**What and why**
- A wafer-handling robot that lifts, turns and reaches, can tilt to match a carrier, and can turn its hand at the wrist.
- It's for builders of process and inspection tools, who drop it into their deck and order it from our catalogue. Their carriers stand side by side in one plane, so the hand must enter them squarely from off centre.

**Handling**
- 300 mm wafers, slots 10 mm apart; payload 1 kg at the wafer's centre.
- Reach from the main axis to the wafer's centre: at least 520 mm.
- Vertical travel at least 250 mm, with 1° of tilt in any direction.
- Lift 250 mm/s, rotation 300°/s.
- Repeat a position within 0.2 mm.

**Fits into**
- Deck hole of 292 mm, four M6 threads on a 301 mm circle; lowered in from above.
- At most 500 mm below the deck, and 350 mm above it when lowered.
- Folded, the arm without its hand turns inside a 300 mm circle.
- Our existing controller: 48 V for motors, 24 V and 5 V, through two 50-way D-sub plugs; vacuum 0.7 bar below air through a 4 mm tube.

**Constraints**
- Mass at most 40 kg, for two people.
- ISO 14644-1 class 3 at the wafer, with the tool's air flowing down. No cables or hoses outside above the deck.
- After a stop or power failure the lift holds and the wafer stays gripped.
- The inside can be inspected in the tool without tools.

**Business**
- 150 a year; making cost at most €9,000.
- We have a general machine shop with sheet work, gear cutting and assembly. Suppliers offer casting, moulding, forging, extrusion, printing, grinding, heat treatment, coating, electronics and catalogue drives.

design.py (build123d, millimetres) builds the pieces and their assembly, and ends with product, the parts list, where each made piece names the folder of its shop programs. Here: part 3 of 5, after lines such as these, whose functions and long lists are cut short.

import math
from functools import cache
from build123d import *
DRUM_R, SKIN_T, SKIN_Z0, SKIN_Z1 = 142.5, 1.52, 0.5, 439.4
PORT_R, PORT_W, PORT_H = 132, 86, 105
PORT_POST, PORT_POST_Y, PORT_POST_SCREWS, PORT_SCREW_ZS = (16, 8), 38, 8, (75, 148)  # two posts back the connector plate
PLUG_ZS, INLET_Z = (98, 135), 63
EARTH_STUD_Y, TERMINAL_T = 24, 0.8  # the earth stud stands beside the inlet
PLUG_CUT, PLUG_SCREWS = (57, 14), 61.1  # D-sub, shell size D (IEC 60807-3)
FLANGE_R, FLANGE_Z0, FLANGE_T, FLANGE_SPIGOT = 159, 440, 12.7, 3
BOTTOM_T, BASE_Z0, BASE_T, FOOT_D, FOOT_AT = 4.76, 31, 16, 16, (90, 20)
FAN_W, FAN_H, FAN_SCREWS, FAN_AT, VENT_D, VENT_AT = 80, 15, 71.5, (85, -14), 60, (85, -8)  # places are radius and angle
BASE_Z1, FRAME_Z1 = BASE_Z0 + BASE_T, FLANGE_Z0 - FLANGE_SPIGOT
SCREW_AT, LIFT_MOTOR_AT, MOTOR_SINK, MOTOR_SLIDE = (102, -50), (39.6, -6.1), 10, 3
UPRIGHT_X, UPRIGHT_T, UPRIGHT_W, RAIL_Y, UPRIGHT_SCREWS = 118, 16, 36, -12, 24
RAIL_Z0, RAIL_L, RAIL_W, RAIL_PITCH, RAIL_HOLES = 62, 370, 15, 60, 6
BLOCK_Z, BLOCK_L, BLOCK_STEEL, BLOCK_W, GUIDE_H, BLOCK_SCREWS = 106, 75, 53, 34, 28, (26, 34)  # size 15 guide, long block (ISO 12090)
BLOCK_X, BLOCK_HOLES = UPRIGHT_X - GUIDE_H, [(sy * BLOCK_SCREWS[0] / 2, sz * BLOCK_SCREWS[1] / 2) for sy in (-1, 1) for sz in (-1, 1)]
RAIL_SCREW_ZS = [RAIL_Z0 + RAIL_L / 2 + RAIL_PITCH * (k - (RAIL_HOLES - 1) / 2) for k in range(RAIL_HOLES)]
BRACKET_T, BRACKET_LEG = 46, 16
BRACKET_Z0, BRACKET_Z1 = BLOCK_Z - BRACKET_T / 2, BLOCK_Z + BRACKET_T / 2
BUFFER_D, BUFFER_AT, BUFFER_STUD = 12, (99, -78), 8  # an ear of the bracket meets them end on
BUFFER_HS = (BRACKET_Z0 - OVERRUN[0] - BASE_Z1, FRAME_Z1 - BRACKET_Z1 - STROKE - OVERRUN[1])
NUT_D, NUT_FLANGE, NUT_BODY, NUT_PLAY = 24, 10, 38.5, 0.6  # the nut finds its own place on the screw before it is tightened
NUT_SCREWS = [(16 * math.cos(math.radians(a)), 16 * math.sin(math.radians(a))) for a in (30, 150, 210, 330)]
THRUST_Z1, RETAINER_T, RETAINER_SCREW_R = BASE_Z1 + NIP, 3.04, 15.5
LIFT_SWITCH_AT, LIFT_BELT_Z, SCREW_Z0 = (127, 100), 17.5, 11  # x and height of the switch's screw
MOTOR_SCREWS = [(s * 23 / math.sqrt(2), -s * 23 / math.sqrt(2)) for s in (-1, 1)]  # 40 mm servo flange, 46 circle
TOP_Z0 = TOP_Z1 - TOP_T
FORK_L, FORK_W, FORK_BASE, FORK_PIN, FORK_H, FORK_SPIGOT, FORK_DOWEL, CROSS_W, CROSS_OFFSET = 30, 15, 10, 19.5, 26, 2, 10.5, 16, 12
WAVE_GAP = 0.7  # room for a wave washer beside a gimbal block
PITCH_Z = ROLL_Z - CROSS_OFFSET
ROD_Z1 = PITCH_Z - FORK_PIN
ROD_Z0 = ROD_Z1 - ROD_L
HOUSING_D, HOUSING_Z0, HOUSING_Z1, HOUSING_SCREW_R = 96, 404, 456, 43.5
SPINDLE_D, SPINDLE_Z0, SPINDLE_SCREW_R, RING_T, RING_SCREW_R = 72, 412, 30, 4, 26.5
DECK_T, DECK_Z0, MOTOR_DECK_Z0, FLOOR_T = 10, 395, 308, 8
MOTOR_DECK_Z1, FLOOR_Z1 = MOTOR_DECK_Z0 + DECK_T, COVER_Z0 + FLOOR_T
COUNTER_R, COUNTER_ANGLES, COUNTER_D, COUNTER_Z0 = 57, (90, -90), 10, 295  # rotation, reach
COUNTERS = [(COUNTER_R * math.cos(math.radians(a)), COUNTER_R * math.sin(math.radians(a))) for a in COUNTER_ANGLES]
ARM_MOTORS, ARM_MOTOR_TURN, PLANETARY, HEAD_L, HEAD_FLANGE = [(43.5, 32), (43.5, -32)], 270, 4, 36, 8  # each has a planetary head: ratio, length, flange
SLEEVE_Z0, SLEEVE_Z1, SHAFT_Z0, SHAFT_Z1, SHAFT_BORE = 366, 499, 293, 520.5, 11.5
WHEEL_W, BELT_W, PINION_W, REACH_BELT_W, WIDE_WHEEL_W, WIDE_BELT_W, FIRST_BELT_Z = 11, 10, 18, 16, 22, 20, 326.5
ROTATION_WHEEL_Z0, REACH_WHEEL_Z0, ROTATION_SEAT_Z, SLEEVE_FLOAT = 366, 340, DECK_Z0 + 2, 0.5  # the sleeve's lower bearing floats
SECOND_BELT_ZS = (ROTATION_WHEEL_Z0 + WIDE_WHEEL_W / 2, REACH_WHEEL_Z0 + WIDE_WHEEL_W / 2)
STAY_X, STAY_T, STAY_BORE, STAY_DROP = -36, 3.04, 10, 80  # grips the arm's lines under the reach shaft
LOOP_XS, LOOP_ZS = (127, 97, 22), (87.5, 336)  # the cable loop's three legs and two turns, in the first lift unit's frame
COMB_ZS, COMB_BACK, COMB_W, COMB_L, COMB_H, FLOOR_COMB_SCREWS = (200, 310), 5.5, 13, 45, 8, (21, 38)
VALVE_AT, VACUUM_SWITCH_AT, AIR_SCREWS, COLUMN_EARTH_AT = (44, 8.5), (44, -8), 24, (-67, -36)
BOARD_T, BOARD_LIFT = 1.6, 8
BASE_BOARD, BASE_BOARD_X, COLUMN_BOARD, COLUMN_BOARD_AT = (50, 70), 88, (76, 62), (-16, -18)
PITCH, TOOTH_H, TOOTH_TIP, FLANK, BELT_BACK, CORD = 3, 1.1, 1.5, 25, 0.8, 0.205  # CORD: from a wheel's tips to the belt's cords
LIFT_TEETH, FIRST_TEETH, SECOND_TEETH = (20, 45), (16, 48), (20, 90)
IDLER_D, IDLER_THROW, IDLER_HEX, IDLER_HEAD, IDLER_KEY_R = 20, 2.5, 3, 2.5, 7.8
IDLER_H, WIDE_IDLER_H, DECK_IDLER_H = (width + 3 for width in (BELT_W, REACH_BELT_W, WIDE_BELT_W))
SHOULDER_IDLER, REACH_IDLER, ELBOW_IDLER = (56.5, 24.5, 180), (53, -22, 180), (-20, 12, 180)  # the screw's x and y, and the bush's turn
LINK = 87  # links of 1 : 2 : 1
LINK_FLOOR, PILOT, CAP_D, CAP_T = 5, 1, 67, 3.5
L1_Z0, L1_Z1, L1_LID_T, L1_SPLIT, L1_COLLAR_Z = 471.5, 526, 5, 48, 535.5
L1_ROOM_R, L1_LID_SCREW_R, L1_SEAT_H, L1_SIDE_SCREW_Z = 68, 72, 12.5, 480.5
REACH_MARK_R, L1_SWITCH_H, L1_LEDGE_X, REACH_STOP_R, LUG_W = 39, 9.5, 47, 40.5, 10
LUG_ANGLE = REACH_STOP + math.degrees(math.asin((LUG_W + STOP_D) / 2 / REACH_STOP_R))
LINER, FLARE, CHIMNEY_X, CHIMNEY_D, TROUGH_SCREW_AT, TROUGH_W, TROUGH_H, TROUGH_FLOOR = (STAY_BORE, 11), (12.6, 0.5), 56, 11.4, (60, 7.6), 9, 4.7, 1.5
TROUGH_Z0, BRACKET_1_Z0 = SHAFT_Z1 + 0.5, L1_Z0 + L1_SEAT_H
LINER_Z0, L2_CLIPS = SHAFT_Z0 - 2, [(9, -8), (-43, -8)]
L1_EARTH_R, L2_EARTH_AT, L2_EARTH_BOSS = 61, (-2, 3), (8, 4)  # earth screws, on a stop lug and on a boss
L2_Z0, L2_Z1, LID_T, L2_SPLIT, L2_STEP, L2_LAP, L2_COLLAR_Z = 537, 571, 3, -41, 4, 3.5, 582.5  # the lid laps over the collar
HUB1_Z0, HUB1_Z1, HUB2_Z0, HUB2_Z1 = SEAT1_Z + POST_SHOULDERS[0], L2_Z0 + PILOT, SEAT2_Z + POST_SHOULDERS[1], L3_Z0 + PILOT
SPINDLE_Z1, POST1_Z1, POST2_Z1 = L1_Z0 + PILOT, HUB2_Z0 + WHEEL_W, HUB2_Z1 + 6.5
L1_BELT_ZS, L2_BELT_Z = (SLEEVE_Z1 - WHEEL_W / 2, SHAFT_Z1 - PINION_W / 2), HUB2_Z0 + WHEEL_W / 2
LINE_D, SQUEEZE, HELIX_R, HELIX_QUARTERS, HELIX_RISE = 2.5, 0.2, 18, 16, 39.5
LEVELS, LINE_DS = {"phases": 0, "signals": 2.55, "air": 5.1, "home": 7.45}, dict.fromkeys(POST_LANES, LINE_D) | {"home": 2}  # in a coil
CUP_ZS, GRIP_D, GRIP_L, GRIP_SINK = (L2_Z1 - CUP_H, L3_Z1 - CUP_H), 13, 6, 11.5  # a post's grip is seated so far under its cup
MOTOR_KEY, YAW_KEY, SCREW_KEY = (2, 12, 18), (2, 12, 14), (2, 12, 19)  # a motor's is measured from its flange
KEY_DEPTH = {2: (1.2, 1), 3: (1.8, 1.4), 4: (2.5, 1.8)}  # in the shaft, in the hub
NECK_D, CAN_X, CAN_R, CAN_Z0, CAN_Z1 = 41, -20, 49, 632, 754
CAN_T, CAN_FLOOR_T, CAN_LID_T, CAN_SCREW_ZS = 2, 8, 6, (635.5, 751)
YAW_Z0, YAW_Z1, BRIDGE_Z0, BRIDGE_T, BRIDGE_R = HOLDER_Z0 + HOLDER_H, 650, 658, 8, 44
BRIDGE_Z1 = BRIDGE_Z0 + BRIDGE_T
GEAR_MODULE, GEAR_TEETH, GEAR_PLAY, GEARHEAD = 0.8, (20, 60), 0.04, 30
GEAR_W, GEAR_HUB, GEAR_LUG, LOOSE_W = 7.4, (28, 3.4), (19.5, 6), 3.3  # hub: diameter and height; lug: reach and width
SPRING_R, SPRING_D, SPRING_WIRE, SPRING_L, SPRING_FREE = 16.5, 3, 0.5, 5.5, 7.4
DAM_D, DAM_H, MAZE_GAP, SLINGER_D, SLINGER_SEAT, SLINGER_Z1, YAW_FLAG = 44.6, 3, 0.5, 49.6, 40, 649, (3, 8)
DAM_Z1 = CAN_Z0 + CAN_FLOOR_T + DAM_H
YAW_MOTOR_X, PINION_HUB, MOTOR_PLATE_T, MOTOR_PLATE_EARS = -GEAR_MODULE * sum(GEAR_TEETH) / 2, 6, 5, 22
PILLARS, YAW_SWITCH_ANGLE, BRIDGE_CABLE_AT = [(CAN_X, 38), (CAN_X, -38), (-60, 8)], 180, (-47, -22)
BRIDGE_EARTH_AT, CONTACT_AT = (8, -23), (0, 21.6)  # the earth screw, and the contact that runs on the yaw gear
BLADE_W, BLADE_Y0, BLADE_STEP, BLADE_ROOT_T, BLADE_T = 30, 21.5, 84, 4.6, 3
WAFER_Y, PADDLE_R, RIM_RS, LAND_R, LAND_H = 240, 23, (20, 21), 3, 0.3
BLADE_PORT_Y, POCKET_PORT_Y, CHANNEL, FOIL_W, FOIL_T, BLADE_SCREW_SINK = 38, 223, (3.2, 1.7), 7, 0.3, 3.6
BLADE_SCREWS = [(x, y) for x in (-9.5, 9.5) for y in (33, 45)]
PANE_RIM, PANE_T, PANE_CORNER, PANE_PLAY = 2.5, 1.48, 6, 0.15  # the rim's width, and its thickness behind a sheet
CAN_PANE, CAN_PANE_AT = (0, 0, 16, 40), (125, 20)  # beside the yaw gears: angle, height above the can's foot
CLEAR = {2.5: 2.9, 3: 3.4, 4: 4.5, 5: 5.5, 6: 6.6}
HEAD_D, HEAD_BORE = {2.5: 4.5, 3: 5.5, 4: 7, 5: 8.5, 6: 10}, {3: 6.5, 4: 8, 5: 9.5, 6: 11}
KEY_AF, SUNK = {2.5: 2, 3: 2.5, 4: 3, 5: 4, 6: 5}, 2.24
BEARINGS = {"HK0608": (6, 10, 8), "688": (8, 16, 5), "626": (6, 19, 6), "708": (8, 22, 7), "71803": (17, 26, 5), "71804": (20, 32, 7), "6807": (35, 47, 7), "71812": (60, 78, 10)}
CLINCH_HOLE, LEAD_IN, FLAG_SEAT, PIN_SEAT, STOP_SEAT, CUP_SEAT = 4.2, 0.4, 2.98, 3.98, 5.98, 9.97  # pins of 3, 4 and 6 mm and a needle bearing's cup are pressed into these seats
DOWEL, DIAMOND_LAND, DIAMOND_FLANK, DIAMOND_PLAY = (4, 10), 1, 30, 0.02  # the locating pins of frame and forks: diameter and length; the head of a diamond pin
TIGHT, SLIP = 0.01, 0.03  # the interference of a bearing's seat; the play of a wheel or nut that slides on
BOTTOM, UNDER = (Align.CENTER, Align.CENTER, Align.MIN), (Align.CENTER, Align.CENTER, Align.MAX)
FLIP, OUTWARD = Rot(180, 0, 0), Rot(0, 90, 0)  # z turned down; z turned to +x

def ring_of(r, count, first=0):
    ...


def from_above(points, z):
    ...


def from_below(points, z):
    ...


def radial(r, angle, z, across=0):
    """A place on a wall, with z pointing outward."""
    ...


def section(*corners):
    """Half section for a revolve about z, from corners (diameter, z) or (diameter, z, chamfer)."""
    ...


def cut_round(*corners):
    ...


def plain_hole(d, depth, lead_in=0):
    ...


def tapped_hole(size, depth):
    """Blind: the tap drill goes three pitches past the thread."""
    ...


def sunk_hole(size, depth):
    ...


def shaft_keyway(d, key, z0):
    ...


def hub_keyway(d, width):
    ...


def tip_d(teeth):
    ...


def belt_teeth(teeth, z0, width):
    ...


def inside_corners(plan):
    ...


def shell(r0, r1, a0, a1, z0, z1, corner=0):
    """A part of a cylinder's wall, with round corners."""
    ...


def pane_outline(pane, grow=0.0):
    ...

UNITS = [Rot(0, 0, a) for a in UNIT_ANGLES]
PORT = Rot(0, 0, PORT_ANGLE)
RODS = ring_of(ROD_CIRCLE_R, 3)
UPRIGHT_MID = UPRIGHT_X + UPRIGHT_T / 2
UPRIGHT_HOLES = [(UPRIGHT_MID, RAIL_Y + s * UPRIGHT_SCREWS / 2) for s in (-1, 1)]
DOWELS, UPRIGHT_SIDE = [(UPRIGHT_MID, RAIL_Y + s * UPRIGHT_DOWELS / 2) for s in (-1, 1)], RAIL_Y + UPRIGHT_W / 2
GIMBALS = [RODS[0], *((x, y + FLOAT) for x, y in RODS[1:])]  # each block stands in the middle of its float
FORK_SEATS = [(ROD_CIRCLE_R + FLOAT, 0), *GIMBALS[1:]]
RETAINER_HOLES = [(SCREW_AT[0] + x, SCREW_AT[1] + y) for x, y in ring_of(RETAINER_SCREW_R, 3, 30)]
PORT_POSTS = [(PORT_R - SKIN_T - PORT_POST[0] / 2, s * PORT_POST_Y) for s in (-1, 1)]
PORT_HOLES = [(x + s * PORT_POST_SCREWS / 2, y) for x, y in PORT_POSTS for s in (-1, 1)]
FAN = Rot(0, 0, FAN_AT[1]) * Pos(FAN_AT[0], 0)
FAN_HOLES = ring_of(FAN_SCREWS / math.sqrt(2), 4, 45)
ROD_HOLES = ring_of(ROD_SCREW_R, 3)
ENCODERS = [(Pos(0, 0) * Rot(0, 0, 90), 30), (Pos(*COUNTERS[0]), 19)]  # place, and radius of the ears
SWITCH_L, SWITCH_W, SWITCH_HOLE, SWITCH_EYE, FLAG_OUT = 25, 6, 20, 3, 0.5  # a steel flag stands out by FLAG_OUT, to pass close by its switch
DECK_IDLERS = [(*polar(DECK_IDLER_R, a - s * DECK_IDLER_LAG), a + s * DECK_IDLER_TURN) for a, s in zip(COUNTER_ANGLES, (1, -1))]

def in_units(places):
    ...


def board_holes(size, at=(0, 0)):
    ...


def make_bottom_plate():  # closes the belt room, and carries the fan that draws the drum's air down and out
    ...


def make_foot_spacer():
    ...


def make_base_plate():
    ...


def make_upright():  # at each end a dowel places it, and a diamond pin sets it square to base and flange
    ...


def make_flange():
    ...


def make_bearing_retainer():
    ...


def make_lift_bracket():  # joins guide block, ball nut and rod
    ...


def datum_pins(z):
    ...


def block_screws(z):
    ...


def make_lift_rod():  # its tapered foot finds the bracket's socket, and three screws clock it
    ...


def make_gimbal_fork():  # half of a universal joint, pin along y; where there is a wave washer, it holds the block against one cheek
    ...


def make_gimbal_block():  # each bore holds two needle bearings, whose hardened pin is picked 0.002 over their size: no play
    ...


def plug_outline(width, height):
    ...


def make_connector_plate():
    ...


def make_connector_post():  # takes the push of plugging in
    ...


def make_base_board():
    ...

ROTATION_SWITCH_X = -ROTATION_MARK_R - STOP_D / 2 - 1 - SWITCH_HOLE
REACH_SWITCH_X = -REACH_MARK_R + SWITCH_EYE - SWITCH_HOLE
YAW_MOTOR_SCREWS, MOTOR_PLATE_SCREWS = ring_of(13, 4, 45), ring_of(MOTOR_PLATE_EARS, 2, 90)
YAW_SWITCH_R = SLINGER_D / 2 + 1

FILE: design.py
def make_can_floor():
    """The can's axis is z."""
    with BuildPart() as floor:
        Cylinder(CAN_R - CAN_T - 0.05, CAN_FLOOR_T, align=BOTTOM)
        switch = Pos(-CAN_X, 0) * Rot(0, 0, YAW_SWITCH_ANGLE) * Pos(YAW_SWITCH_R + SWITCH_HOLE, 0)
        with BuildSketch(Plane.XY.offset(CAN_FLOOR_T)):
            with Locations((-CAN_X, 0)):
                Circle(DAM_D / 2)
            with Locations(switch):  # the home switch's pad
                SlotCenterToCenter(5, 8)
        extrude(amount=DAM_H)
        with Locations((-CAN_X, 0, CAN_FLOOR_T + DAM_H)):
            plain_hole(NECK_D + 2 * MAZE_GAP, CAN_FLOOR_T + DAM_H)
        with Locations([Pos(x - CAN_X, y, CAN_FLOOR_T) for x, y in PILLARS[:2]] + [switch * Pos(0, 0, CAN_FLOOR_T + DAM_H)]):
            tapped_hole(3, 4.8)
        with Locations(Pos(-CAN_X, 0) * from_below(PILLARS, 0)[2]):
            sunk_hole(3, CAN_FLOOR_T)
        with Locations([radial(CAN_R - CAN_T, a, CAN_SCREW_ZS[0] - CAN_Z0) for a in (90, 180, 270)]):
            tapped_hole(2.5, 3.6)
        with Locations(radial(CAN_R - CAN_T, 0, CAN_SCREW_ZS[0] - CAN_Z0)):
            plain_hole(2.5, 7)
    return floor.part


def make_can_lid():
    with BuildPart() as lid:
        rim = 2 * (CAN_R - CAN_T - 0.05)
        revolve(section((0, 3.5), (76, 3.5), (76, 0), (rim, 0, LEAD_IN), (rim, CAN_LID_T), (0, CAN_LID_T)), Axis.Z)
        with Locations([radial(CAN_R - CAN_T, a, CAN_SCREW_ZS[1] - CAN_Z1 + CAN_LID_T) for a in (0, 90, 180, 270)]):
            tapped_hole(2.5, 5)
    return lid.part


def make_wrist_can():
    height, inside = CAN_Z1 - CAN_Z0, 2 * (CAN_R - CAN_T)
    with BuildPart() as can:
        revolve(section((inside, 0, 0.3), (2 * CAN_R, 0, 0.3), (2 * CAN_R, height, 0.3), (inside, height, 0.3)), Axis.Z)
        extrude(CAN_WINDOW * pane_outline(CAN_PANE), 12, mode=Mode.SUBTRACT)
        with Locations([radial(CAN_R, a, z - CAN_Z0) for z in CAN_SCREW_ZS for a in (0, 90, 180, 270)]):
            plain_hole(CLEAR[2.5], CAN_T + 1)
    return can.part


CAN_WINDOW = radial(CAN_R - 9, *CAN_PANE_AT)  # milled straight through the wall from here


def make_wrist_pane():  # the can's axis is z; its rim lies inside the can
    inside, (angle, z), (_, _, height, width) = CAN_R - CAN_T, CAN_PANE_AT, CAN_PANE
    half = math.degrees(math.asin((width / 2 + PANE_RIM) / inside))
    with BuildPart() as pane:
        extrude(CAN_WINDOW * pane_outline(CAN_PANE, -PANE_PLAY), 12)
        cut_round((2 * CAN_R, 0), (3 * CAN_R, 0), (3 * CAN_R, 2 * z), (2 * CAN_R, 2 * z))
        cut_round((0, 0), (2 * inside - 1, 0), (2 * inside - 1, 2 * z), (0, 2 * z))
        add(shell(inside - PANE_T, inside, angle - half, angle + half, z - height / 2 - PANE_RIM, z + height / 2 + PANE_RIM, PANE_CORNER))
    return pane.part


CHANNEL_Y, CHANNEL_L = (BLADE_PORT_Y + POCKET_PORT_Y) / 2, POCKET_PORT_Y - BLADE_PORT_Y


def blade_outline():
    with BuildSketch() as plan:
        with Locations((0, BLADE_Y0)):
            Rectangle(BLADE_W, WAFER_Y - BLADE_Y0, align=(Align.CENTER, Align.MIN))
        with Locations((0, WAFER_Y)):
            Circle(PADDLE_R)
        fillet(inside_corners(plan), 20)
    return plan.sketch


def make_blade(stock=0):
    """The wrist axis is z. Vacuum runs in a channel underneath to the pocket inside the rim. Underside, root, rim and land are ground, which takes off the stock,
    and all is coated with black static-dissipative PTFE, so that no bare metal meets the wafer. A load of 1 kg bends it 1.7 mm."""
    with BuildPart() as blade:
        extrude(Pos(0, 0, -stock) * blade_outline(), BLADE_ROOT_T + 2 * stock)
        with Locations((0, BLADE_STEP, BLADE_T - LAND_H)):
            Box(60, WAFER_Y, 5, align=(Align.CENTER, Align.MIN, Align.MIN), mode=Mode.SUBTRACT)
        with BuildSketch(Plane.XY.offset(BLADE_T - LAND_H)):
            with Locations((0, WAFER_Y)):
                Circle(RIM_RS[1])
                Circle(RIM_RS[0], mode=Mode.SUBTRACT)
                Circle(LAND_R)
        extrude(amount=LAND_H + stock)
        for width, depth in ((FOIL_W, FOIL_T), CHANNEL):
            with BuildSketch(Plane.XY.offset(-stock)):
                with Locations((0, CHANNEL_Y)):
                    SlotCenterToCenter(CHANNEL_L, width, rotation=90)
            extrude(amount=depth + stock, mode=Mode.SUBTRACT)
        with Locations(from_above([(0, BLADE_PORT_Y), (0, POCKET_PORT_Y)], BLADE_ROOT_T + stock)):
            plain_hole(2.4, BLADE_ROOT_T)
        with Locations(from_below(BLADE_SCREWS, -stock)):
            plain_hole(3, BLADE_ROOT_T + 2 * stock)
    return blade.part


def make_channel_foil():  # its outer face is coated like the blade
    with BuildPart() as foil:
        with BuildSketch():
            SlotCenterToCenter(CHANNEL_L, FOIL_W - 0.3, rotation=90)
        extrude(amount=FOIL_T)
    return foil.part


# ================================================================ bought parts, to their catalogue sizes
def hex_socket(across, top, depth):
    with BuildSketch(Plane.XY.offset(top)) as socket:
        RegularPolygon(across / 2, 6, major_radius=False)
    extrude(socket.sketch, -depth, mode=Mode.SUBTRACT)


@cache
def screw(standard, size, length):
    head, key = {
        "ISO4762": ([(size, 0), (HEAD_D[size], 0), (HEAD_D[size], size, 0.08 * size), (0, size)], KEY_AF[size]),
        "ISO10642": ([(size, -0.62 * size), (SUNK * size, 0), (0, 0)], 0.62 * size),
        "ISO7380": ([(size, 0), (1.9 * size, 0), (1.9 * size, 0.08 * size), (1.55 * size, 0.34 * size), (0.9 * size, 0.55 * size), (0, 0.55 * size)], 0.62 * size),
        "ISO4026": ([(size, 0), (0, 0)], size / 2),
    }[standard]
    with BuildPart() as part:
        revolve(section((0, -length), (size, -length, 0.12 * size), *head), Axis.Z)
        hex_socket(key, head[-1][1], 0.44 * size)
    return part.part


@cache
def hexagon_screw(size, length, across, height):
    with BuildPart() as part:
        with BuildSketch():
            RegularPolygon(across / 2, 6, major_radius=False)
        extrude(amount=height)
        revolve(section((0, -length), (size, -length, 0.12 * size), (size, 0), (0, 0)), Axis.Z)
    return part.part


def fastener(name):
    """A screw by its designation, such as ISO4762 M4x12."""
    standard, sizes = name.split(" M")
    size, length = map(float, sizes.split("x"))
    return screw(standard, size, length)


def jack_post():
    """It holds a D-sub connector to its plate, and takes the mating plug's screw."""
    with BuildPart() as post:
        add(hexagon_screw(3, 5, 4.75, 4.4).rotate(Axis.Z, 30))
        with Locations((0, 0, 4.4)):
            plain_hole(3, 3.6)
    return post.part


@cache
def turned(*corners):
    with BuildPart() as part:
        revolve(section(*corners), Axis.Z)
    return part.part


def dowel(d, length):
    return turned((0, 0), (d, 0, d / 10), (d, length, d / 10), (0, length))


def diamond_pin(d, length):
    """Its lower half is pressed in. Its head bears on two lands, toward +x and -x, and is free along y, where its round partner stands."""
    head, slope = d - DIAMOND_PLAY, math.tan(math.radians(DIAMOND_FLANK))
    point = (math.sqrt(head ** 2 - DIAMOND_LAND ** 2) + DIAMOND_LAND / slope) / 2
    with BuildPart() as pin:
        revolve(section((0, 0), (d, 0, d / 10), (d, length / 2), (head, length / 2), (head, length, d / 10), (0, length)), Axis.Z)
        with BuildSketch(Plane.XY.offset(length / 2)):
            Circle(d)
            Polygon((point, 0), (0, point * slope), (-point, 0), (0, -point * slope), align=None, mode=Mode.SUBTRACT)
        extrude(amount=length / 2, mode=Mode.SUBTRACT)
    return pin.part


def tube(bore, d, length):
    return turned((bore, 0), (d, 0), (d, length), (bore, length))


def retaining_ring(bore, d, thickness):
    with BuildPart() as ring:
        add(shell(bore / 2, d / 2, 10, 350, 0, thickness))
    return ring.part


def inner_ring(name):
    bore, d, width = BEARINGS[name]
    outside = bore + 0.32 * (d - bore)
    return turned((bore, 0, 0.3), (outside, 0), (outside, width), (bore, width, 0.3))


def outer_ring(name):
    """With balls and shields."""
    bore, d, width = BEARINGS[name]
    inside = bore + 0.32 * (d - bore) + 0.5
    return turned((inside, 0), (d, 0, 0.3), (d, width, 0.3), (inside, width))


def clinch_nut():
    return turned((3, -0.9), (CLINCH_HOLE, -0.9), (CLINCH_HOLE, 0), (6.3, 0), (6.3, 1.5), (3, 1.5))


def hexagon_nut(size, across, height):
    face, corner = 0.95 * across, 1.17 * across
    chamfer = 0.29 * (corner - face)
    with BuildPart() as nut:
        with BuildSketch():
            RegularPolygon(across / 2, 6, major_radius=False)
            Circle(size / 2, mode=Mode.SUBTRACT)
        extrude(amount=height)
        revolve(section((0, 0), (face, 0), (corner, chamfer), (corner, height - chamfer), (face, height), (0, height)), Axis.Z, mode=Mode.INTERSECT)
    return nut.part


THIN_NUT, M4_NUT = (8, 13, 4), (4, 7, 3.2)
LOCKNUTS = {35: (1.5, 50, 8), 20: (1, 32, 6), 17: (1, 28, 5)}  # DIN 70852, and DIN 981 KM4 and KM3: pitch, outside, height


def locknut(size):
    _, d, height = LOCKNUTS[size]
    land = size + 0.28 * (d - size)
    with BuildPart() as nut:
        revolve(section((size, 0), (land, 0), (land, 0.5), (d, 0.5), (d, height, 0.4), (size, height)), Axis.Z)
        with PolarLocations(d / 2, 4):
            Box(4, 4, 3 * height, mode=Mode.SUBTRACT)
    return nut.part


@cache
def parallel_key(width, length):
    with BuildPart() as key:
        with BuildSketch(Plane.YZ):
            SlotOverall(length, width, rotation=90)
        extrude(amount=width)
    return key.part


def key_place(d, key, x=0):
    return Pos(x + d / 2 - KEY_DEPTH[key[0]][0], 0, key[2])


def o_ring(bore, cord):
    with BuildPart() as ring:
        Torus((bore + cord) / 2, cord / 2)
    return ring.part


def panel_screw():
    """A thumb screw with a knurled knob and a cross recess."""
    with BuildPart() as knob:
        revolve(section((0, -6), (3, -6, 0.3), (3, 0), (7.6, 0), (7.6, 3.6), (10.4, 3.6, 0.4), (10.4, 11.4, 0.9), (0, 11.4)), Axis.Z)
        with Locations((0, 0, 4.4)):
            with PolarLocations(5.3, 18):
                Box(0.6, 0.6, 6, rotation=(0, 0, 45), align=BOTTOM, mode=Mode.SUBTRACT)
        with Locations(Pos(0, 0, 11.4), Pos(0, 0, 11.4) * Rot(0, 0, 90)):
            Box(4.4, 0.9, 4, mode=Mode.SUBTRACT)
    return knob.part


GEARED_SERVO_L, BRAKE_SERVO_L, YAW_MOTOR_L, SOCKET_L = HEAD_L + 69, 109, 78, 12
YAW_SOCKETS = [(-22, 0, -44), (-22, 0, -64)]  # the mouths for power and encoder


def servo_sockets(length, end=0):
    """The keyed sockets for power, and for encoder and brake: their middles, or their mouths toward the flange (1) or the tail (-1)."""
    return [(x, -23.5, z - length + end * SOCKET_L / 2) for x, z in ((-7, 38), (7, 10))]


def servo_case(length, head=0):
    """40 mm frame: flange at z = 0, then planetary head if any, stator, brake if any, and encoder. A head's flange has clearance holes, and its screws pass the stator."""
    with BuildPart() as case:
        with BuildSketch():
            Rectangle(40, 40)
            Circle(27, mode=Mode.INTERSECT)
        extrude(amount=-HEAD_FLANGE if head else -10)
        with BuildSketch(Plane.XY.offset(-head)):
            Rectangle(40, 40)
            Circle(23, mode=Mode.INTERSECT)
            if head:
                with Locations(MOTOR_SCREWS):
                    Circle(3.8, mode=Mode.SUBTRACT)
        extrude(amount=18 + head - length)
        Cylinder(19, length, align=UNDER)
        Cylinder(15, 2.5, align=BOTTOM)
        with Locations([(x, y - 4, z) for x, y, z in servo_sockets(length)]):
            Box(11, 14, SOCKET_L, align=(Align.CENTER, Align.MIN, Align.CENTER))
        with Locations((0, 0, 2.5)):
            plain_hole(8.1, 22.6)
        with Locations(MOTOR_SCREWS):
            plain_hole(CLEAR[4] if head else 4, 10)
    return case.part


def motor_shaft(d, length, key):
    with BuildPart() as shaft:
        revolve(section((0, -20), (d, -20), (d, length, LEAD_IN), (0, length)), Axis.Z)
        shaft_keyway(d, key, 0)
    return shaft.part


def gearmotor_case():
    """Strain-wave head, brushless motor and encoder; flange at z = 0."""
    with BuildPart() as case:
        revolve(section((0, -YAW_MOTOR_L), (30, -YAW_MOTOR_L, 1), (30, -36), (32, -36), (32, 0), (20.96, 0), (20.96, 2), (6.1, 2), (6.1, -20.1), (0, -20.1)), Axis.Z)
        with Locations(YAW_SOCKETS):
            Box(8, 9, 6, align=(Align.MIN, Align.CENTER, Align.CENTER))
        with Locations(YAW_MOTOR_SCREWS):
            plain_hole(3, 5)
    return case.part


PULLEYS = {  # teeth, width, bore, key, hub diameter, hub height, flanges
    "Lift motor pulley": (LIFT_TEETH[0], WHEEL_W, 8, 2, 16, 6.5, 1), "Lift screw pulley": (LIFT_TEETH[1], WHEEL_W, 6, 2, 16, 5.5, 0),
    "Arm motor pulley": (FIRST_TEETH[0], WHEEL_W, 8, 2, 16, 7, 1), "Counter wheel": (FIRST_TEETH[1], BELT_W + 2, COUNTER_D, 3, 20, 7, 0),
    "Counter pulley": (SECOND_TEETH[0], WIDE_WHEEL_W, COUNTER_D, 3, 18, 7, 0)}


def pulley_screw(name):
    """The key carries the torque; a set screw, square to it, only keeps the pulley in its place."""
    _, width, bore, _, _, hub, flange = PULLEYS[name]
    return radial(bore / 2 + 4, 90, width / 2 + flange + hub / 2)

def stock_pulley(name):
    """The belt's middle is z = 0, the hub above it."""
    teeth, width, bore, key, hub_d, hub, flange = PULLEYS[name]
    with BuildPart() as pulley:
        Cylinder(tip_d(teeth) / 2, width)
        belt_teeth(teeth, -width / 2, width)
        if flange:
            with Locations([(0, 0, s * (width + flange) / 2) for s in (-1, 1)]):
                Cylinder(tip_d(teeth) / 2 + 2.2, flange)
        with Locations((0, 0, width / 2 + flange)):
            Cylinder(hub_d / 2, hub, align=BOTTOM)
        Cylinder(bore / 2, 60, mode=Mode.SUBTRACT)
        hub_keyway(bore, key)
        with Locations(pulley_screw(name)):
            cut_round((0, 6), (3, 6), (3, -5), (0, -5))
    return pulley.part


def belt(wheels, width):
    """A timing belt without its teeth, anticlockwise round wheels (x, y, r). A negative r is an idler on its back."""
    def loop(grow):
        circles = [(Vector(x, y), r + grow - (BELT_BACK if r < 0 else 0)) for x, y, r in wheels]
        ways = [math.atan2((b - a).Y, (b - a).X) - math.asin((rb - ra) / (b - a).length) for (a, ra), (b, rb) in zip(circles, circles[1:] + circles[:1])]
        on = lambda k, way: circles[k][0] + Vector(math.sin(way), -math.cos(way)) * circles[k][1]
        edges = []
        for k, way in enumerate(ways):
            came = ways[k - 1]
            edges.append(Edge.make_tangent_arc(on(k, came), Vector(math.cos(came), math.sin(came)), on(k, way)))
            edges.append(Edge.make_line(on(k, way), on((k + 1) % len(circles), way)))
        return Wire(edges)

    with BuildPart() as band:
        extrude(Face(loop(BELT_BACK), [loop(0)]), width / 2, both=True)
    return band.part


def plain_belt(teeth, span, width):
    return belt([(0, 0, tip_d(teeth[0]) / 2), (span, 0, tip_d(teeth[1]) / 2)], width)


def idler_place(idler, z=0):
    """On the roller's axis; the screw stands at x = -IDLER_THROW."""
    x, y, turn = idler
    return Pos(x, y, z) * Rot(0, 0, turn) * Pos(IDLER_THROW, 0)


def idled_belt(first, idler, second, width):
    """Each wheel is its teeth and its x. The idler lies on the right of the way from the first to the second."""
    x, y, _ = idler_place(idler).position
    return belt([(first[1], 0, tip_d(first[0]) / 2), (x, y, -IDLER_D / 2), (second[1], 0, tip_d(second[0]) / 2)], width)


def between(a, b, z):
    """The place at a, with x toward b."""
    return Pos(*a, z) * Rot(0, 0, math.degrees(math.atan2(b[1] - a[1], b[0] - a[0])))


def idler_roller(height):
    d, rim, end, flange = IDLER_D, IDLER_D + 2, height / 2 - 0.3, height / 2 - 1.2
    return turned((13.1, -end), (rim, -end), (rim, -flange), (d, -flange), (d, flange), (rim, flange), (rim, end), (13.1, end), (13.1, 4.1), (14.1, 4.1), (14.1, -4.1), (13.1, -4.1))


def idler_bush(height, tapped=False):
    """It is turned about its M6 screw, which then clamps it: under the deck by a spanner from the side, in the links by a 3 mm key from above."""
    h, head = height / 2, IDLER_HEX if tapped else IDLER_HEAD
    with BuildPart() as bush:
        revolve(section((0, -h), (13, -h), (13, -4), (14, -4), (14, 4), (13, 4), (13, h), (0, h)), Axis.Z)
        with BuildSketch(Plane.XY.offset(h)):
            if tapped:
                RegularPolygon(9.5, 6, major_radius=False)
            else:
                Circle(IDLER_D / 2 + 1)
                with PolarLocations(IDLER_KEY_R, 2, -60, 240):
                    RegularPolygon(1.5, 6, major_radius=False, rotation=30, mode=Mode.SUBTRACT)
        extrude(amount=head)
        with Locations((-IDLER_THROW, 0, h + head)):
            plain_hole(6, height + head) if tapped else sunk_hole(6, height + head)
    return bush.part


SCREW_THREAD_Z, SCREW_TOP_Z = BASE_Z0 - 2.5, FRAME_Z1 + 1


def ball_screw():
    """With machined ends; z = 0 is its shoulder on the thrust bearings."""
    foot, thread, top = SCREW_Z0 - THRUST_Z1, SCREW_THREAD_Z - THRUST_Z1, SCREW_TOP_Z - THRUST_Z1
    with BuildPart() as shaft:
        revolve(section((0, foot), (6, foot, LEAD_IN), (6, thread), (8, thread, LEAD_IN), (8, 0), (12, 0), (12, top - 1), (10.4, top - 1), (10.4, top), (8 + TIGHT / 2, top), (8 + TIGHT / 2, top + 5, LEAD_IN), (0, top + 5)), Axis.Z)
        shaft_keyway(6, SCREW_KEY, THRUST_Z1)
    return shaft.part


def ball_nut():
    with BuildPart() as nut:
        with BuildSketch():
            Circle(20)
            Rectangle(40, 30, mode=Mode.INTERSECT)
            with Locations(NUT_SCREWS):
                Circle(CLEAR[4] / 2, mode=Mode.SUBTRACT)
        extrude(amount=NUT_FLANGE)
        Cylinder(NUT_D / 2 - 0.02, NUT_BODY, align=UNDER)
        Cylinder(6.05, 80, mode=Mode.SUBTRACT)
    return nut.part


def rail_profile(grow):
    """The rail's back lies in x = 0."""
    with BuildSketch() as shape:
        Rectangle(15 + grow, RAIL_W + 2 * grow, align=(Align.MAX, Align.CENTER))
        with Locations((-9.5, -8), (-9.5, 8)):
            Circle(2.5 - grow, mode=Mode.SUBTRACT)
    return shape.sketch


def guide_rail():
    with BuildPart() as rail:
        extrude(rail_profile(0), RAIL_L)
        with Locations([radial(0, 0, z - RAIL_Z0) for z in RAIL_SCREW_ZS]):
            plain_hole(5, 8)
    return rail.part


def guide_block():
    with BuildPart() as block:
        with Locations((-4.3, 0)):
            Box(GUIDE_H - 4.3, BLOCK_W, BLOCK_STEEL, align=(Align.MAX, Align.CENTER, Align.CENTER))
            Box(GUIDE_H - 4.8, BLOCK_W - 1, BLOCK_L, align=(Align.MAX, Align.CENTER, Align.CENTER))
        extrude(rail_profile(0.05), BLOCK_L, both=True, mode=Mode.SUBTRACT)
        with Locations([radial(GUIDE_H, 180, z, y) for y, z in BLOCK_HOLES]):
            plain_hole(4, 5)
    return block.part


def stop_bolt(height):
    """Steel, with a thin urethane cap."""
    with BuildPart() as bolt:
        revolve(section((0, -BUFFER_STUD), (6, -BUFFER_STUD, 0.7), (6, 0), (BUFFER_D, 0), (BUFFER_D, height, 1), (0, height)), Axis.Z)
        hex_socket(4, height, 5)
    return bolt.part


def fan():
    with BuildPart() as frame:
        with BuildSketch():
            RectangleRounded(FAN_W, FAN_W, 4)
            Circle(FAN_W / 2 - 2, mode=Mode.SUBTRACT)
            with Locations(FAN_HOLES):
                Circle(2, mode=Mode.SUBTRACT)
            Circle(17)
        extrude(amount=FAN_H)
        with PolarLocations(FAN_W / 4, 4):
            Box(FAN_W / 2 - 2, 3, 2, align=BOTTOM)
        with Locations([Rot(0, 0, 360 * k / 7) * Pos(26, 0, 8.5) * Rot(35, 0, 0) for k in range(7)]):
            Box(21, 14, 1)
    return frame.part


def home_switch():
    """Its screw hole is z; it senses at its end toward +x."""
    with BuildPart() as switch:
        with Locations((SWITCH_HOLE, 0)):
            Box(SWITCH_L, SWITCH_W, SWITCH_W, align=(Align.MAX, Align.CENTER, Align.MIN))
        Cylinder(1.6, SWITCH_W, align=BOTTOM, mode=Mode.SUBTRACT)
    return switch.part


ENCODER_H, ENCODER_SCREW_Z = 9, -11.2


def encoder_case(ear, hub):
    with BuildPart() as case:
        Cylinder(ear - 5, ENCODER_H, align=UNDER)
        with BuildSketch():
            SlotCenterToCenter(2 * ear, 8)
            with Locations((-ear, 0), (ear, 0)):
                Circle(1.8, mode=Mode.SUBTRACT)  # play to centre the case on its disc
        extrude(amount=-3)
        Cylinder(hub / 2 + 0.2, ENCODER_H, align=UNDER, mode=Mode.SUBTRACT)
    return case.part


def encoder_disc(bore):
    """Its hub stands out of the case for the set screw."""
    with BuildPart() as hub:
        revolve(section((bore, -14), (bore + 6, -14), (bore + 6, -1), (bore, -1)), Axis.Z)
        with Locations(radial(bore / 2 + 3, 0, ENCODER_SCREW_Z)):
            plain_hole(3, 4)
    return hub.part


def cable_bush(bore, hole, length):
    """Split, so that it goes round its cable after the plug has passed the hole."""
    return turned((bore, -length), (hole + 0.4, -length, LEAD_IN), (hole + 0.4, 0), (hole + 2.5, 0), (hole + 2.5, 1), (bore, 1, LEAD_IN))


def line_grip(seat, lanes, rim):
    """A rubber plug with a hole for each line, smaller than it. It is slit, and goes round the lines once they are threaded."""
    outside = [(seat + 0.4, 0), (seat + 2.5, 0), (seat + 2.5, 1), (0, 1)] if rim else [(seat + 0.4, 0), (0, 0)]
    with BuildPart() as plug:
        revolve(section((0, -GRIP_L), (seat + 0.4, -GRIP_L, LEAD_IN), *outside), Axis.Z)
        for line, at in lanes.items():
            with Locations((*at, 1)):
                plain_hole(LINE_DS[line] - SQUEEZE, GRIP_L + 1)
    return plug.part


def stay_spacer():
    with BuildPart() as spacer:
        add(hexagon_screw(4, 8, 8, STAY_DROP))
        with Locations((0, 0, STAY_DROP)):
            plain_hole(4, 10)
    return spacer.part


def ring_terminal(size):
    """Crimped; its barrel lies toward +x."""
    with BuildPart() as terminal:
        with BuildSketch():
            Circle(size)
            Rectangle(3 * size, size, align=(Align.MIN, Align.CENTER))
            Circle(size / 2 + 0.15, mode=Mode.SUBTRACT)
        extrude(amount=TERMINAL_T)
        with Locations((3 * size, 0)):
            Box(1.5 * size, size, size, align=(Align.MAX, Align.CENTER, Align.MIN))
    return terminal.part


CONTACT_L = 15


def earth_contact():
    with BuildPart() as contact:
        revolve(section((0, 0), (2.4, 0), (2.4, 1), (4, 1), (4, CONTACT_L), (0, CONTACT_L)), Axis.Z)
        hex_socket(2, CONTACT_L, 2)
    return contact.part


def shaft_liner():
    """It hangs by its flared end, at z = 0, and the shaft's bore keeps it upright."""
    (bore, d), (flare, thick), foot = LINER, FLARE, LINER_Z0 - TROUGH_Z0 - TROUGH_FLOOR
    return turned((bore, foot), (d, foot), (d, -thick), (flare, -thick), (flare, 0), (bore, 0, LEAD_IN))


def cable_clip():
    """The lines run along x, and go in through its slit."""
    with BuildPart() as clip:
        with BuildSketch(Plane.YZ):
            RectangleRounded(11, 6.6, 2, align=(Align.CENTER, Align.MIN))
            Rectangle(16, 1, align=(Align.CENTER, Align.MIN))
            with Locations((0, 1)):
                RectangleRounded(9, 4.6, 1, align=(Align.CENTER, Align.MIN), mode=Mode.SUBTRACT)
                Rectangle(1, 8, align=(Align.CENTER, Align.MIN), mode=Mode.SUBTRACT)
        extrude(amount=5, both=True)
    return clip.part


def air_unit(width, height, barbs):
    """The valve, or the vacuum switch, with a barb for each tube."""
    with BuildPart() as unit:
        Box(AIR_SCREWS + 8, width, height, align=BOTTOM)
        for x, d in zip((-4, 4), barbs):
            with Locations((x, 0, height)):
                Cylinder(d / 2, 5, align=BOTTOM)
        with Locations((-AIR_SCREWS / 2, 0, height), (AIR_SCREWS / 2, 0, height)):
            plain_hole(3.2, height)
    return unit.part


def d_sub():
    """Fitted from behind; the flange's face is z = 0."""
    with BuildPart() as plug:
        with BuildSketch():
            RectangleRounded(67, 15.4, 1.5)
            with GridLocations(PLUG_SCREWS, 0, 2, 1):
                Circle(1.5, mode=Mode.SUBTRACT)
        extrude(amount=-3)
        extrude(plug_outline(55, 13), -12)
        extrude(plug_outline(53, 11), 6)
        extrude(Pos(0, 0, 1) * plug_outline(51.8, 10), 5, mode=Mode.SUBTRACT)
    return plug.part


def dust_cap():
    with BuildPart() as cap:
        extrude(plug_outline(55.4, 15), 7)
        extrude(plug_outline(52.92, 10.92), 6 - SKIN_T, mode=Mode.SUBTRACT)
    return cap.part


def vacuum_inlet():
    return turned((4, -14), (8, -14), (8, 0), (13, 0), (13, 4, 0.5), (9.5, 4), (9.5, 8), (4, 8))


def barb():
    return turned((1.5, -3), (3, -3), (3, 0), (4.5, 0), (4.5, 2), (2.1, 2), (2.1, 6), (1.5, 6))


# Screws and nuts on parts that turn or travel are set in thread locker; the air plugs and the barb in thread sealant
SCREWS = {
    "Bottom screw": "ISO10642 M5x40", "Retainer screw": "ISO4762 M3x10", "Upright screw": "ISO4762 M5x25", "Flange screw": "ISO4762 M5x20",
    "Rail screw": "ISO4762 M5x16", "Block screw": "ISO4762 M4x20", "Ball nut screw": "ISO4762 M4x16", "Lift motor screw": "ISO4762 M4x12",
    "Set screw": "ISO4026 M3x4", "Switch screw": "ISO4762 M3x10", "Comb screw": "ISO4762 M3x50", "Rod screw": "ISO4762 M5x40", "Fork screw": "ISO4762 M5x16",
    "Plate screw": "ISO7380 M3x8", "Floor comb screw": "ISO4762 M3x16", "Board screw": "ISO4762 M3x16", "Seam screw": "ISO7380 M3x6", "Housing screw": "ISO4762 M4x16",
    "Ring screw": "ISO10642 M3x10", "Post screw": "ISO4762 M5x20", "Arm motor screw": "ISO4762 M4x20", "Encoder screw": "ISO4762 M3x10", "Cover screw": "ISO7380 M3x8",
    "Valve screw": "ISO4762 M3x30", "Vacuum switch screw": "ISO4762 M3x20", "Spindle screw": "ISO4762 M4x12", "Cap screw": "ISO10642 M4x16", "Foot screw": "ISO4762 M3x16",
    "Hub screw": "ISO4762 M3x10", "Pad screw": "ISO10642 M2.5x16", "Side screw": "ISO10642 M2.5x12", "Lid screw": "ISO10642 M2.5x10", "Collar screw": "ISO10642 M2.5x12",
    "Thin lid screw": "ISO10642 M2.5x8", "Wrist post screw": "ISO10642 M3x10", "Air plug": "ISO4026 M4x4", "Blade screw": "ISO4762 M3x10", "Yaw screw": "ISO10642 M3x40",
    "Yaw motor screw": "ISO10642 M3x8", "Motor plate screw": "ISO4762 M3x10", "Pillar screw": "ISO4762 M3x30", "Can screw": "ISO7380 M2.5x5",
    "Shoulder idler screw": "ISO10642 M6x30", "Reach idler screw": "ISO10642 M6x50", "Elbow idler screw": "ISO10642 M6x25", "Idler screw": "ISO4762 M6x30", "Long idler screw": "ISO4762 M6x55",
    "Connector post screw": "ISO4762 M4x25", "Fan screw": "ISO10642 M4x12", "Floor post screw": "ISO4762 M4x16", "Stay screw": "ISO4762 M4x10", "Trough screw": "ISO10642 M2.5x10",
    "Short pillar screw": "ISO4762 M3x16", "Can floor screw": "ISO10642 M3x16", "Neck screw": "ISO7380 M2.5x4",
    "Earth stud": "ISO4762 M4x12", "Earth screw": "ISO7380 M4x8", "Bond screw": "ISO7380 M3x5"}
WASHER_T = 0.8


def screws(name, places):
    return [place * fastener(SCREWS[name]) for place in places]


def copies(part, places):
    return [place * part for place in places]


def around(x, r, count, first):
    return [(x + dx, dy) for dx, dy in ring_of(r, count, first)]


if __name__ == "__main__":
    # Places that several pieces share
    frame_pins = [p for z in (BASE_Z1, FRAME_Z1) for p in in_units(from_above(DOWELS, z - DOWEL[1] / 2))]
    lift_motors = in_units([Pos(*LIFT_MOTOR_AT, BASE_Z1 - MOTOR_SINK) * FLIP * Rot(0, 0, 90)])
    lift_shafts = in_units([Pos(*LIFT_MOTOR_AT, BASE_Z1 - MOTOR_SINK) * FLIP * Rot(0, 0, 180)])
    lift_pulleys = in_units([Pos(*LIFT_MOTOR_AT, LIFT_BELT_Z) * Rot(0, 0, 180)])
    ball_screws = in_units([Pos(*SCREW_AT) * Rot(0, 0, -90)])
    screw_pulleys = [p * Pos(0, 0, LIFT_BELT_Z) for p in ball_screws]
    thrust_seats = in_units([Pos(*SCREW_AT, THRUST_Z1 - k * BEARINGS["708"][2]) for k in (2, 1)])
    float_seats = in_units([Pos(*SCREW_AT, SCREW_TOP_Z)])
    forks = from_above(RODS, ROD_Z1) + [p * Rot(0, 0, 90) for p in from_below(FORK_SEATS, TOP_Z0)]
    located = {1: 1, 5: 2, 6: 3}  # the forks that have a wave washer, and its number
    needle_seats = [p * radial(-side * BEARINGS["HK0608"][2], angle, z) for p in from_above(GIMBALS, PITCH_Z) for angle, z in ((90, 0), (0, CROSS_OFFSET)) for side in (0, 1)]
    plugs = [PORT * Pos(PORT_R - SKIN_T, 0, z) * Plane.YZ.location for z in PLUG_ZS]
    board_feet = [PORT * p for p in from_above(board_holes(BASE_BOARD, (BASE_BOARD_X, 0)), BASE_Z1)] + from_above(board_holes(COLUMN_BOARD, COLUMN_BOARD_AT), FLOOR_Z1)
    switches = [*in_units([Pos(LIFT_SWITCH_AT[0], UPRIGHT_SIDE, LIFT_SWITCH_AT[1]) * Rot(-90, 0, 0) * Rot(0, 0, 180)]), Pos(ROTATION_SWITCH_X, 0, DECK_Z0) * FLIP,
                Pos(REACH_SWITCH_X, 0, L1_Z0 + L1_SWITCH_H), Rot(0, 0, YAW_SWITCH_ANGLE) * Pos(YAW_SWITCH_R + SWITCH_HOLE, 0, DAM_Z1) * Rot(0, 0, 180)]
    arm_motors = [Pos(*p, MOTOR_DECK_Z0) * Rot(0, 0, ARM_MOTOR_TURN) for p in ARM_MOTORS]
    arm_shafts = [Pos(*p, MOTOR_DECK_Z0) * Rot(0, 0, 90) for p in ARM_MOTORS]
    arm_pulleys = [Pos(*p, FIRST_BELT_Z) * Rot(0, 0, 90) * FLIP for p in ARM_MOTORS]
    counters = [Rot(0, 0, a) * Pos(COUNTER_R, 0) for a in COUNTER_ANGLES]
    counter_wheels = [c * Pos(0, 0, FIRST_BELT_Z) for c in counters]
    counter_pulleys = [counters[0] * Pos(0, 0, SECOND_BELT_ZS[0]) * FLIP, counters[1] * Pos(0, 0, SECOND_BELT_ZS[1])]
    counter_seats = [Pos(*p, z) for p in COUNTERS for z in (DECK_Z0, MOTOR_DECK_Z1 - BEARINGS["626"][2])]
    shoulder_seats = [Pos(0, 0, z) for z in (HOUSING_Z1 - BEARINGS["71812"][2], SPINDLE_Z0)]
    sleeve_seats = [Pos(0, 0, z) for z in (SPINDLE_Z1 - BEARINGS["6807"][2], ROTATION_SEAT_Z)]
    shaft_seats = [Pos(0, 0, z) for z in (SLEEVE_Z1 - 5, SLEEVE_Z0, YAW_Z0 - PILOT, YAW_Z1 + PILOT - 5)]
    elbow_seats = [Pos(LINK, 0, HUB1_Z0), Pos(LINK, 0, HUB1_Z1 - 7), Pos(-LINK, 0, HUB2_Z0), Pos(-LINK, 0, HUB2_Z1 - 7)]
    encoders = [Pos(0, 0, MOTOR_DECK_Z0) * place for place, _ in ENCODERS]
    discs = [e * Rot(0, 0, turn) for e, turn in zip(encoders, (90, 120))]
    idlers = [idler_place(SHOULDER_IDLER, L1_BELT_ZS[0]), idler_place(ELBOW_IDLER, L2_BELT_Z), *(idler_place(idler, z) * FLIP for idler, z in zip(DECK_IDLERS, SECOND_BELT_ZS))]
    wide_idler = idler_place(REACH_IDLER, L1_BELT_ZS[1])
    idler_heads = [place * Pos(-IDLER_THROW, 0, h / 2 + IDLER_HEAD) for place, h in ((idlers[0], IDLER_H), (idlers[1], IDLER_H), (wide_idler, WIDE_IDLER_H))]
    idler_drops = [DECK_Z0 - z - DECK_IDLER_H / 2 for z in SECOND_BELT_ZS]
    idler_feet = from_below([idler[:2] for idler in DECK_IDLERS], DECK_Z0)
    stay_z = MOTOR_DECK_Z0 - STAY_DROP
    lift_washers = in_units([Pos(*LIFT_MOTOR_AT) * p for p in from_below(MOTOR_SCREWS, BASE_Z0)])
    wheels = [Pos(0, 0, ROTATION_WHEEL_Z0), Pos(0, 0, SLEEVE_Z1) * FLIP]
    floor_comb = UNITS[0] * Pos(LOOP_XS[2], 0, FLOOR_Z1 + COMB_H / 2) * Rot(0, 180, 0)
    elbows = [Pos(LINK, 0, L1_Z0 - CAP_T), Pos(-LINK, 0, L2_Z0 - CAP_T)]
    cups = [Pos(LINK, 0, CUP_ZS[0]), Pos(-LINK, 0, CUP_ZS[1]) * Rot(0, 0, 180)]
    earth_stud = PORT * radial(PORT_R - SKIN_T, 0, INLET_Z, EARTH_STUD_Y)
    earth_lugs = [earth_stud * Rot(0, 180, 0), Pos(*COLUMN_EARTH_AT, FLOOR_Z1) * Rot(0, 0, 90)]
    bond_lugs = [Rot(0, 0, LUG_ANGLE) * Pos(L1_EARTH_R, 0, L1_Z0 + L1_SEAT_H) * Rot(0, 0, 100), Pos(*L2_EARTH_AT, L2_Z0 + LINK_FLOOR + L2_EARTH_BOSS[1]), Pos(*BRIDGE_EARTH_AT, BRIDGE_Z1) * Rot(0, 0, 205)]
    yaw_motor, pinion = (Pos(YAW_MOTOR_X, 0, z) * Rot(0, 0, 180) * FLIP for z in (BRIDGE_Z1 + MOTOR_PLATE_T, YAW_Z1 + GEAR_W + 0.5 + PINION_HUB))
    # The pinion stands against one flank of the fixed half, and the loose half against its other
    taken_up = math.degrees(2 * GEAR_PLAY / GEAR_MODULE)
    mesh = Rot(0, 0, (180 + taken_up) / GEAR_TEETH[0])
    pinion, yaw_shaft, sprung_gear = pinion * mesh, yaw_motor * mesh, Pos(0, 0, YAW_Z1) * Rot(0, 0, 2 * taken_up / GEAR_TEETH[1])
    gear_springs = [Rot(0, 0, 45 + 90 * k) * radial(GEAR_LUG[1] / 2, 90, YAW_Z1 + LOOSE_W / 2, -SPRING_R) for k in range(4)]
    pillar_h = BRIDGE_Z0 - CAN_Z0 - CAN_FLOOR_T
    set_screws = [p * pulley_screw(name) for name, places in zip(PULLEYS, (lift_pulleys, screw_pulleys, arm_pulleys, counter_wheels, counter_pulleys)) for p in places]
    set_screws += [pinion * radial(7, 90, PINION_HUB / 2), *(e * radial((bore - SLIP) / 2 + 4, 0, ENCODER_SCREW_Z) for e, bore in zip(discs, (15, 6)))]

    assembly = Compound(children=[
        # Frame
        Pos(0, 0, BASE_Z0) * make_base_plate(),  # Base plate-1
        Pos(0, 0, 0) * make_bottom_plate(),  # Bottom plate-1
        FAN * Pos(0, 0, BOTTOM_T) * fan(),  # Fan-1
        *screws("Fan screw", [FAN * p for p in from_below(FAN_HOLES, 0)]),  # Fan screw
        *copies(make_foot_spacer(), in_units(from_above([FOOT_AT], BOTTOM_T))),  # Foot spacer
        *screws("Bottom screw", in_units(from_below([FOOT_AT], 0))),  # Bottom screw
        *copies(make_upright(), in_units([Pos(UPRIGHT_MID, RAIL_Y, BASE_Z1)])),  # Upright
        *copies(dowel(*DOWEL), frame_pins[0::2]),  # Frame dowel
        *copies(diamond_pin(*DOWEL), frame_pins[1::2]),  # Frame diamond pin
        *screws("Upright screw", in_units(from_below(UPRIGHT_HOLES, BASE_Z0))),  # Upright screw
        Pos(0, 0, FRAME_Z1) * make_flange(),  # Flange-1
        *screws("Flange screw", in_units(from_above(UPRIGHT_HOLES, FLANGE_Z0 + FLANGE_T - 5.7))),  # Flange screw
        # Lift units
        *copies(guide_rail(), in_units([Pos(UPRIGHT_X, RAIL_Y, RAIL_Z0)])),  # Guide rail
        *copies(guide_block(), in_units([Pos(UPRIGHT_X, RAIL_Y, BLOCK_Z)])),  # Guide block
        *screws("Rail screw", in_units([radial(UPRIGHT_X + UPRIGHT_T - 6, 0, z, RAIL_Y) for z in RAIL_SCREW_ZS])),  # Rail screw
        *copies(stop_bolt(BUFFER_HS[0]), in_units(from_above([BUFFER_AT], BASE_Z1))),  # Buffer
        *copies(stop_bolt(BUFFER_HS[1]), in_units(from_below([BUFFER_AT], FRAME_Z1))),  # Top buffer
        *copies(make_lift_bracket(), in_units([Pos(0, 0, BRACKET_Z0)])),  # Lift bracket
        *copies(dowel(4, BRACKET_LEG + 4), [p * FLIP for p in in_units(datum_pins(BLOCK_Z))]),  # Datum pin
        *screws("Block screw", in_units(block_screws(BLOCK_Z))),  # Block screw
        *copies(ball_screw(), [p * Pos(0, 0, THRUST_Z1) for p in ball_screws]),  # Ball screw
        *copies(ball_nut(), in_units([Pos(*SCREW_AT, BRACKET_Z1)])),  # Ball nut
        *screws("Ball nut screw", in_units([Pos(*SCREW_AT) * p for p in from_above(NUT_SCREWS, BRACKET_Z1 + NUT_FLANGE)])),  # Ball nut screw
        *copies(inner_ring("708"), thrust_seats),  # Thrust bearing inner
        *copies(outer_ring("708"), thrust_seats),  # Thrust bearing outer
        *copies(make_bearing_retainer(), in_units([Pos(*SCREW_AT, THRUST_Z1)])),  # Bearing retainer
        *screws("Retainer screw", in_units(from_above(RETAINER_HOLES, THRUST_Z1 + RETAINER_T))),  # Retainer screw
        *copies(hexagon_nut(*THIN_NUT), [seat * FLIP for seat in thrust_seats[::2]] + [PORT * radial(PORT_R - SKIN_T - 4, 0, INLET_Z)]),  # Thin nut
        *copies(inner_ring("688"), float_seats),  # Top bearing inner
        *copies(outer_ring("688"), float_seats),  # Top bearing outer
        *copies(servo_case(BRAKE_SERVO_L), lift_motors),  # Lift motor
        *copies(motor_shaft(8, 25, MOTOR_KEY), lift_shafts),  # Lift motor shaft
        *copies(parallel_key(*MOTOR_KEY[:2]), [p * key_place(8, MOTOR_KEY) for p in lift_shafts + arm_shafts] + [p * key_place(6, SCREW_KEY) for p in ball_screws] + [yaw_shaft * key_place(6, YAW_KEY)]),  # Pulley key
        *copies(tube(4.3, 9, WASHER_T), lift_washers),  # Motor washer
        *screws("Lift motor screw", [p * Pos(0, 0, WASHER_T) for p in lift_washers]),  # Lift motor screw
        *copies(stock_pulley("Lift motor pulley"), lift_pulleys),  # Lift motor pulley
        *copies(stock_pulley("Lift screw pulley"), screw_pulleys),  # Lift screw pulley
        *copies(plain_belt(LIFT_TEETH, math.dist(LIFT_MOTOR_AT, SCREW_AT), BELT_W), in_units([between(LIFT_MOTOR_AT, SCREW_AT, LIFT_BELT_Z)])),  # Lift belt
        *screws("Set screw", set_screws),  # Set screw
        *copies(home_switch(), switches[:3] + switches[4:5]),  # Home switch
        switches[3] * home_switch(),  # Rotation switch-1
        switches[-1] * home_switch(),  # Yaw switch-1
        *screws("Switch screw", [p * Pos(0, 0, SWITCH_W) for p in switches]),  # Switch screw
        *copies(make_lift_rod(), from_above(RODS, ROD_Z0)),  # Lift rod
        *screws("Rod screw", [Pos(*rod) * p for rod in RODS for p in from_below(ROD_HOLES, BRACKET_Z0)]),  # Rod screw
        *copies(make_gimbal_fork(), forks),  # Gimbal fork
        *screws("Fork screw", [p * Pos(0, 0, FORK_BASE - 5.2) for p in forks]),  # Fork screw
        *copies(diamond_pin(*DOWEL), [p * Pos(0, FORK_DOWEL, DOWEL[1] / 2) * FLIP for p in forks]),  # Fork dowel
        *copies(make_gimbal_block(), from_above(GIMBALS, PITCH_Z)),  # Gimbal block
        *copies(inner_ring("HK0608"), needle_seats),  # Gimbal bearing inner
        *copies(outer_ring("HK0608"), needle_seats),  # Gimbal bearing outer
        *copies(dowel(6, FORK_L), [p * radial(-FORK_L / 2, 90, FORK_PIN) for p in forks]),  # Gimbal pin
        *copies(tube(6.4, 12, 0.5), [forks[k - 1] * radial(CROSS_W / 2 + WAVE_GAP - 0.5, 90, FORK_PIN) for k in located]),  # Gimbal washer
        # Connectors and boards
        *copies(make_connector_post(), [PORT * p for p in from_above(PORT_POSTS, BASE_Z1)]),  # Connector post
        *screws("Connector post screw", [PORT * p for p in from_below(PORT_HOLES, BASE_Z0)]),  # Connector post screw

        PORT * Pos(PORT_R - SKIN_T, 0, BASE_Z1) * Plane.YZ.location * make_connector_plate(),  # Connector plate-1
        *screws("Plate screw", [PORT * radial(PORT_R, 0, z, y) for _, y in PORT_POSTS for z in PORT_SCREW_ZS]),  # Plate screw
        plugs[0] * d_sub(),  # Signal plug-1
        plugs[1] * d_sub(),  # Power plug-1
        *copies(jack_post(), [p * Pos(s * PLUG_SCREWS / 2, 0, SKIN_T) for p in plugs for s in (-1, 1)]),  # Jack post
        *copies(dust_cap(), [p * Pos(0, 0, SKIN_T) for p in plugs]),  # Dust cap
        PORT * radial(PORT_R, 0, INLET_Z) * vacuum_inlet(),  # Vacuum inlet-1
        *copies(ring_terminal(4), earth_lugs),  # Earth lug
        *screws("Earth stud", [earth_lugs[0] * Pos(0, 0, TERMINAL_T)]),  # Earth stud
        *screws("Earth screw", [earth_lugs[1] * Pos(0, 0, TERMINAL_T)]),  # Earth screw
        *copies(hexagon_nut(*M4_NUT), [*(earth_stud * Pos(0, 0, SKIN_T + k * M4_NUT[2]) for k in (0, 1)), Pos(*CONTACT_AT, BRIDGE_Z1)]),  # Earth nut
        *copies(ring_terminal(3), bond_lugs),  # Bond lug
        *screws("Bond screw", [p * Pos(0, 0, TERMINAL_T) for p in bond_lugs]),  # Bond screw
        *copies(tube(3.2, 6, BOARD_LIFT), board_feet),  # Board spacer
        PORT * Pos(BASE_BOARD_X, 0, BASE_Z1 + BOARD_LIFT) * make_base_board(),  # Base board-1
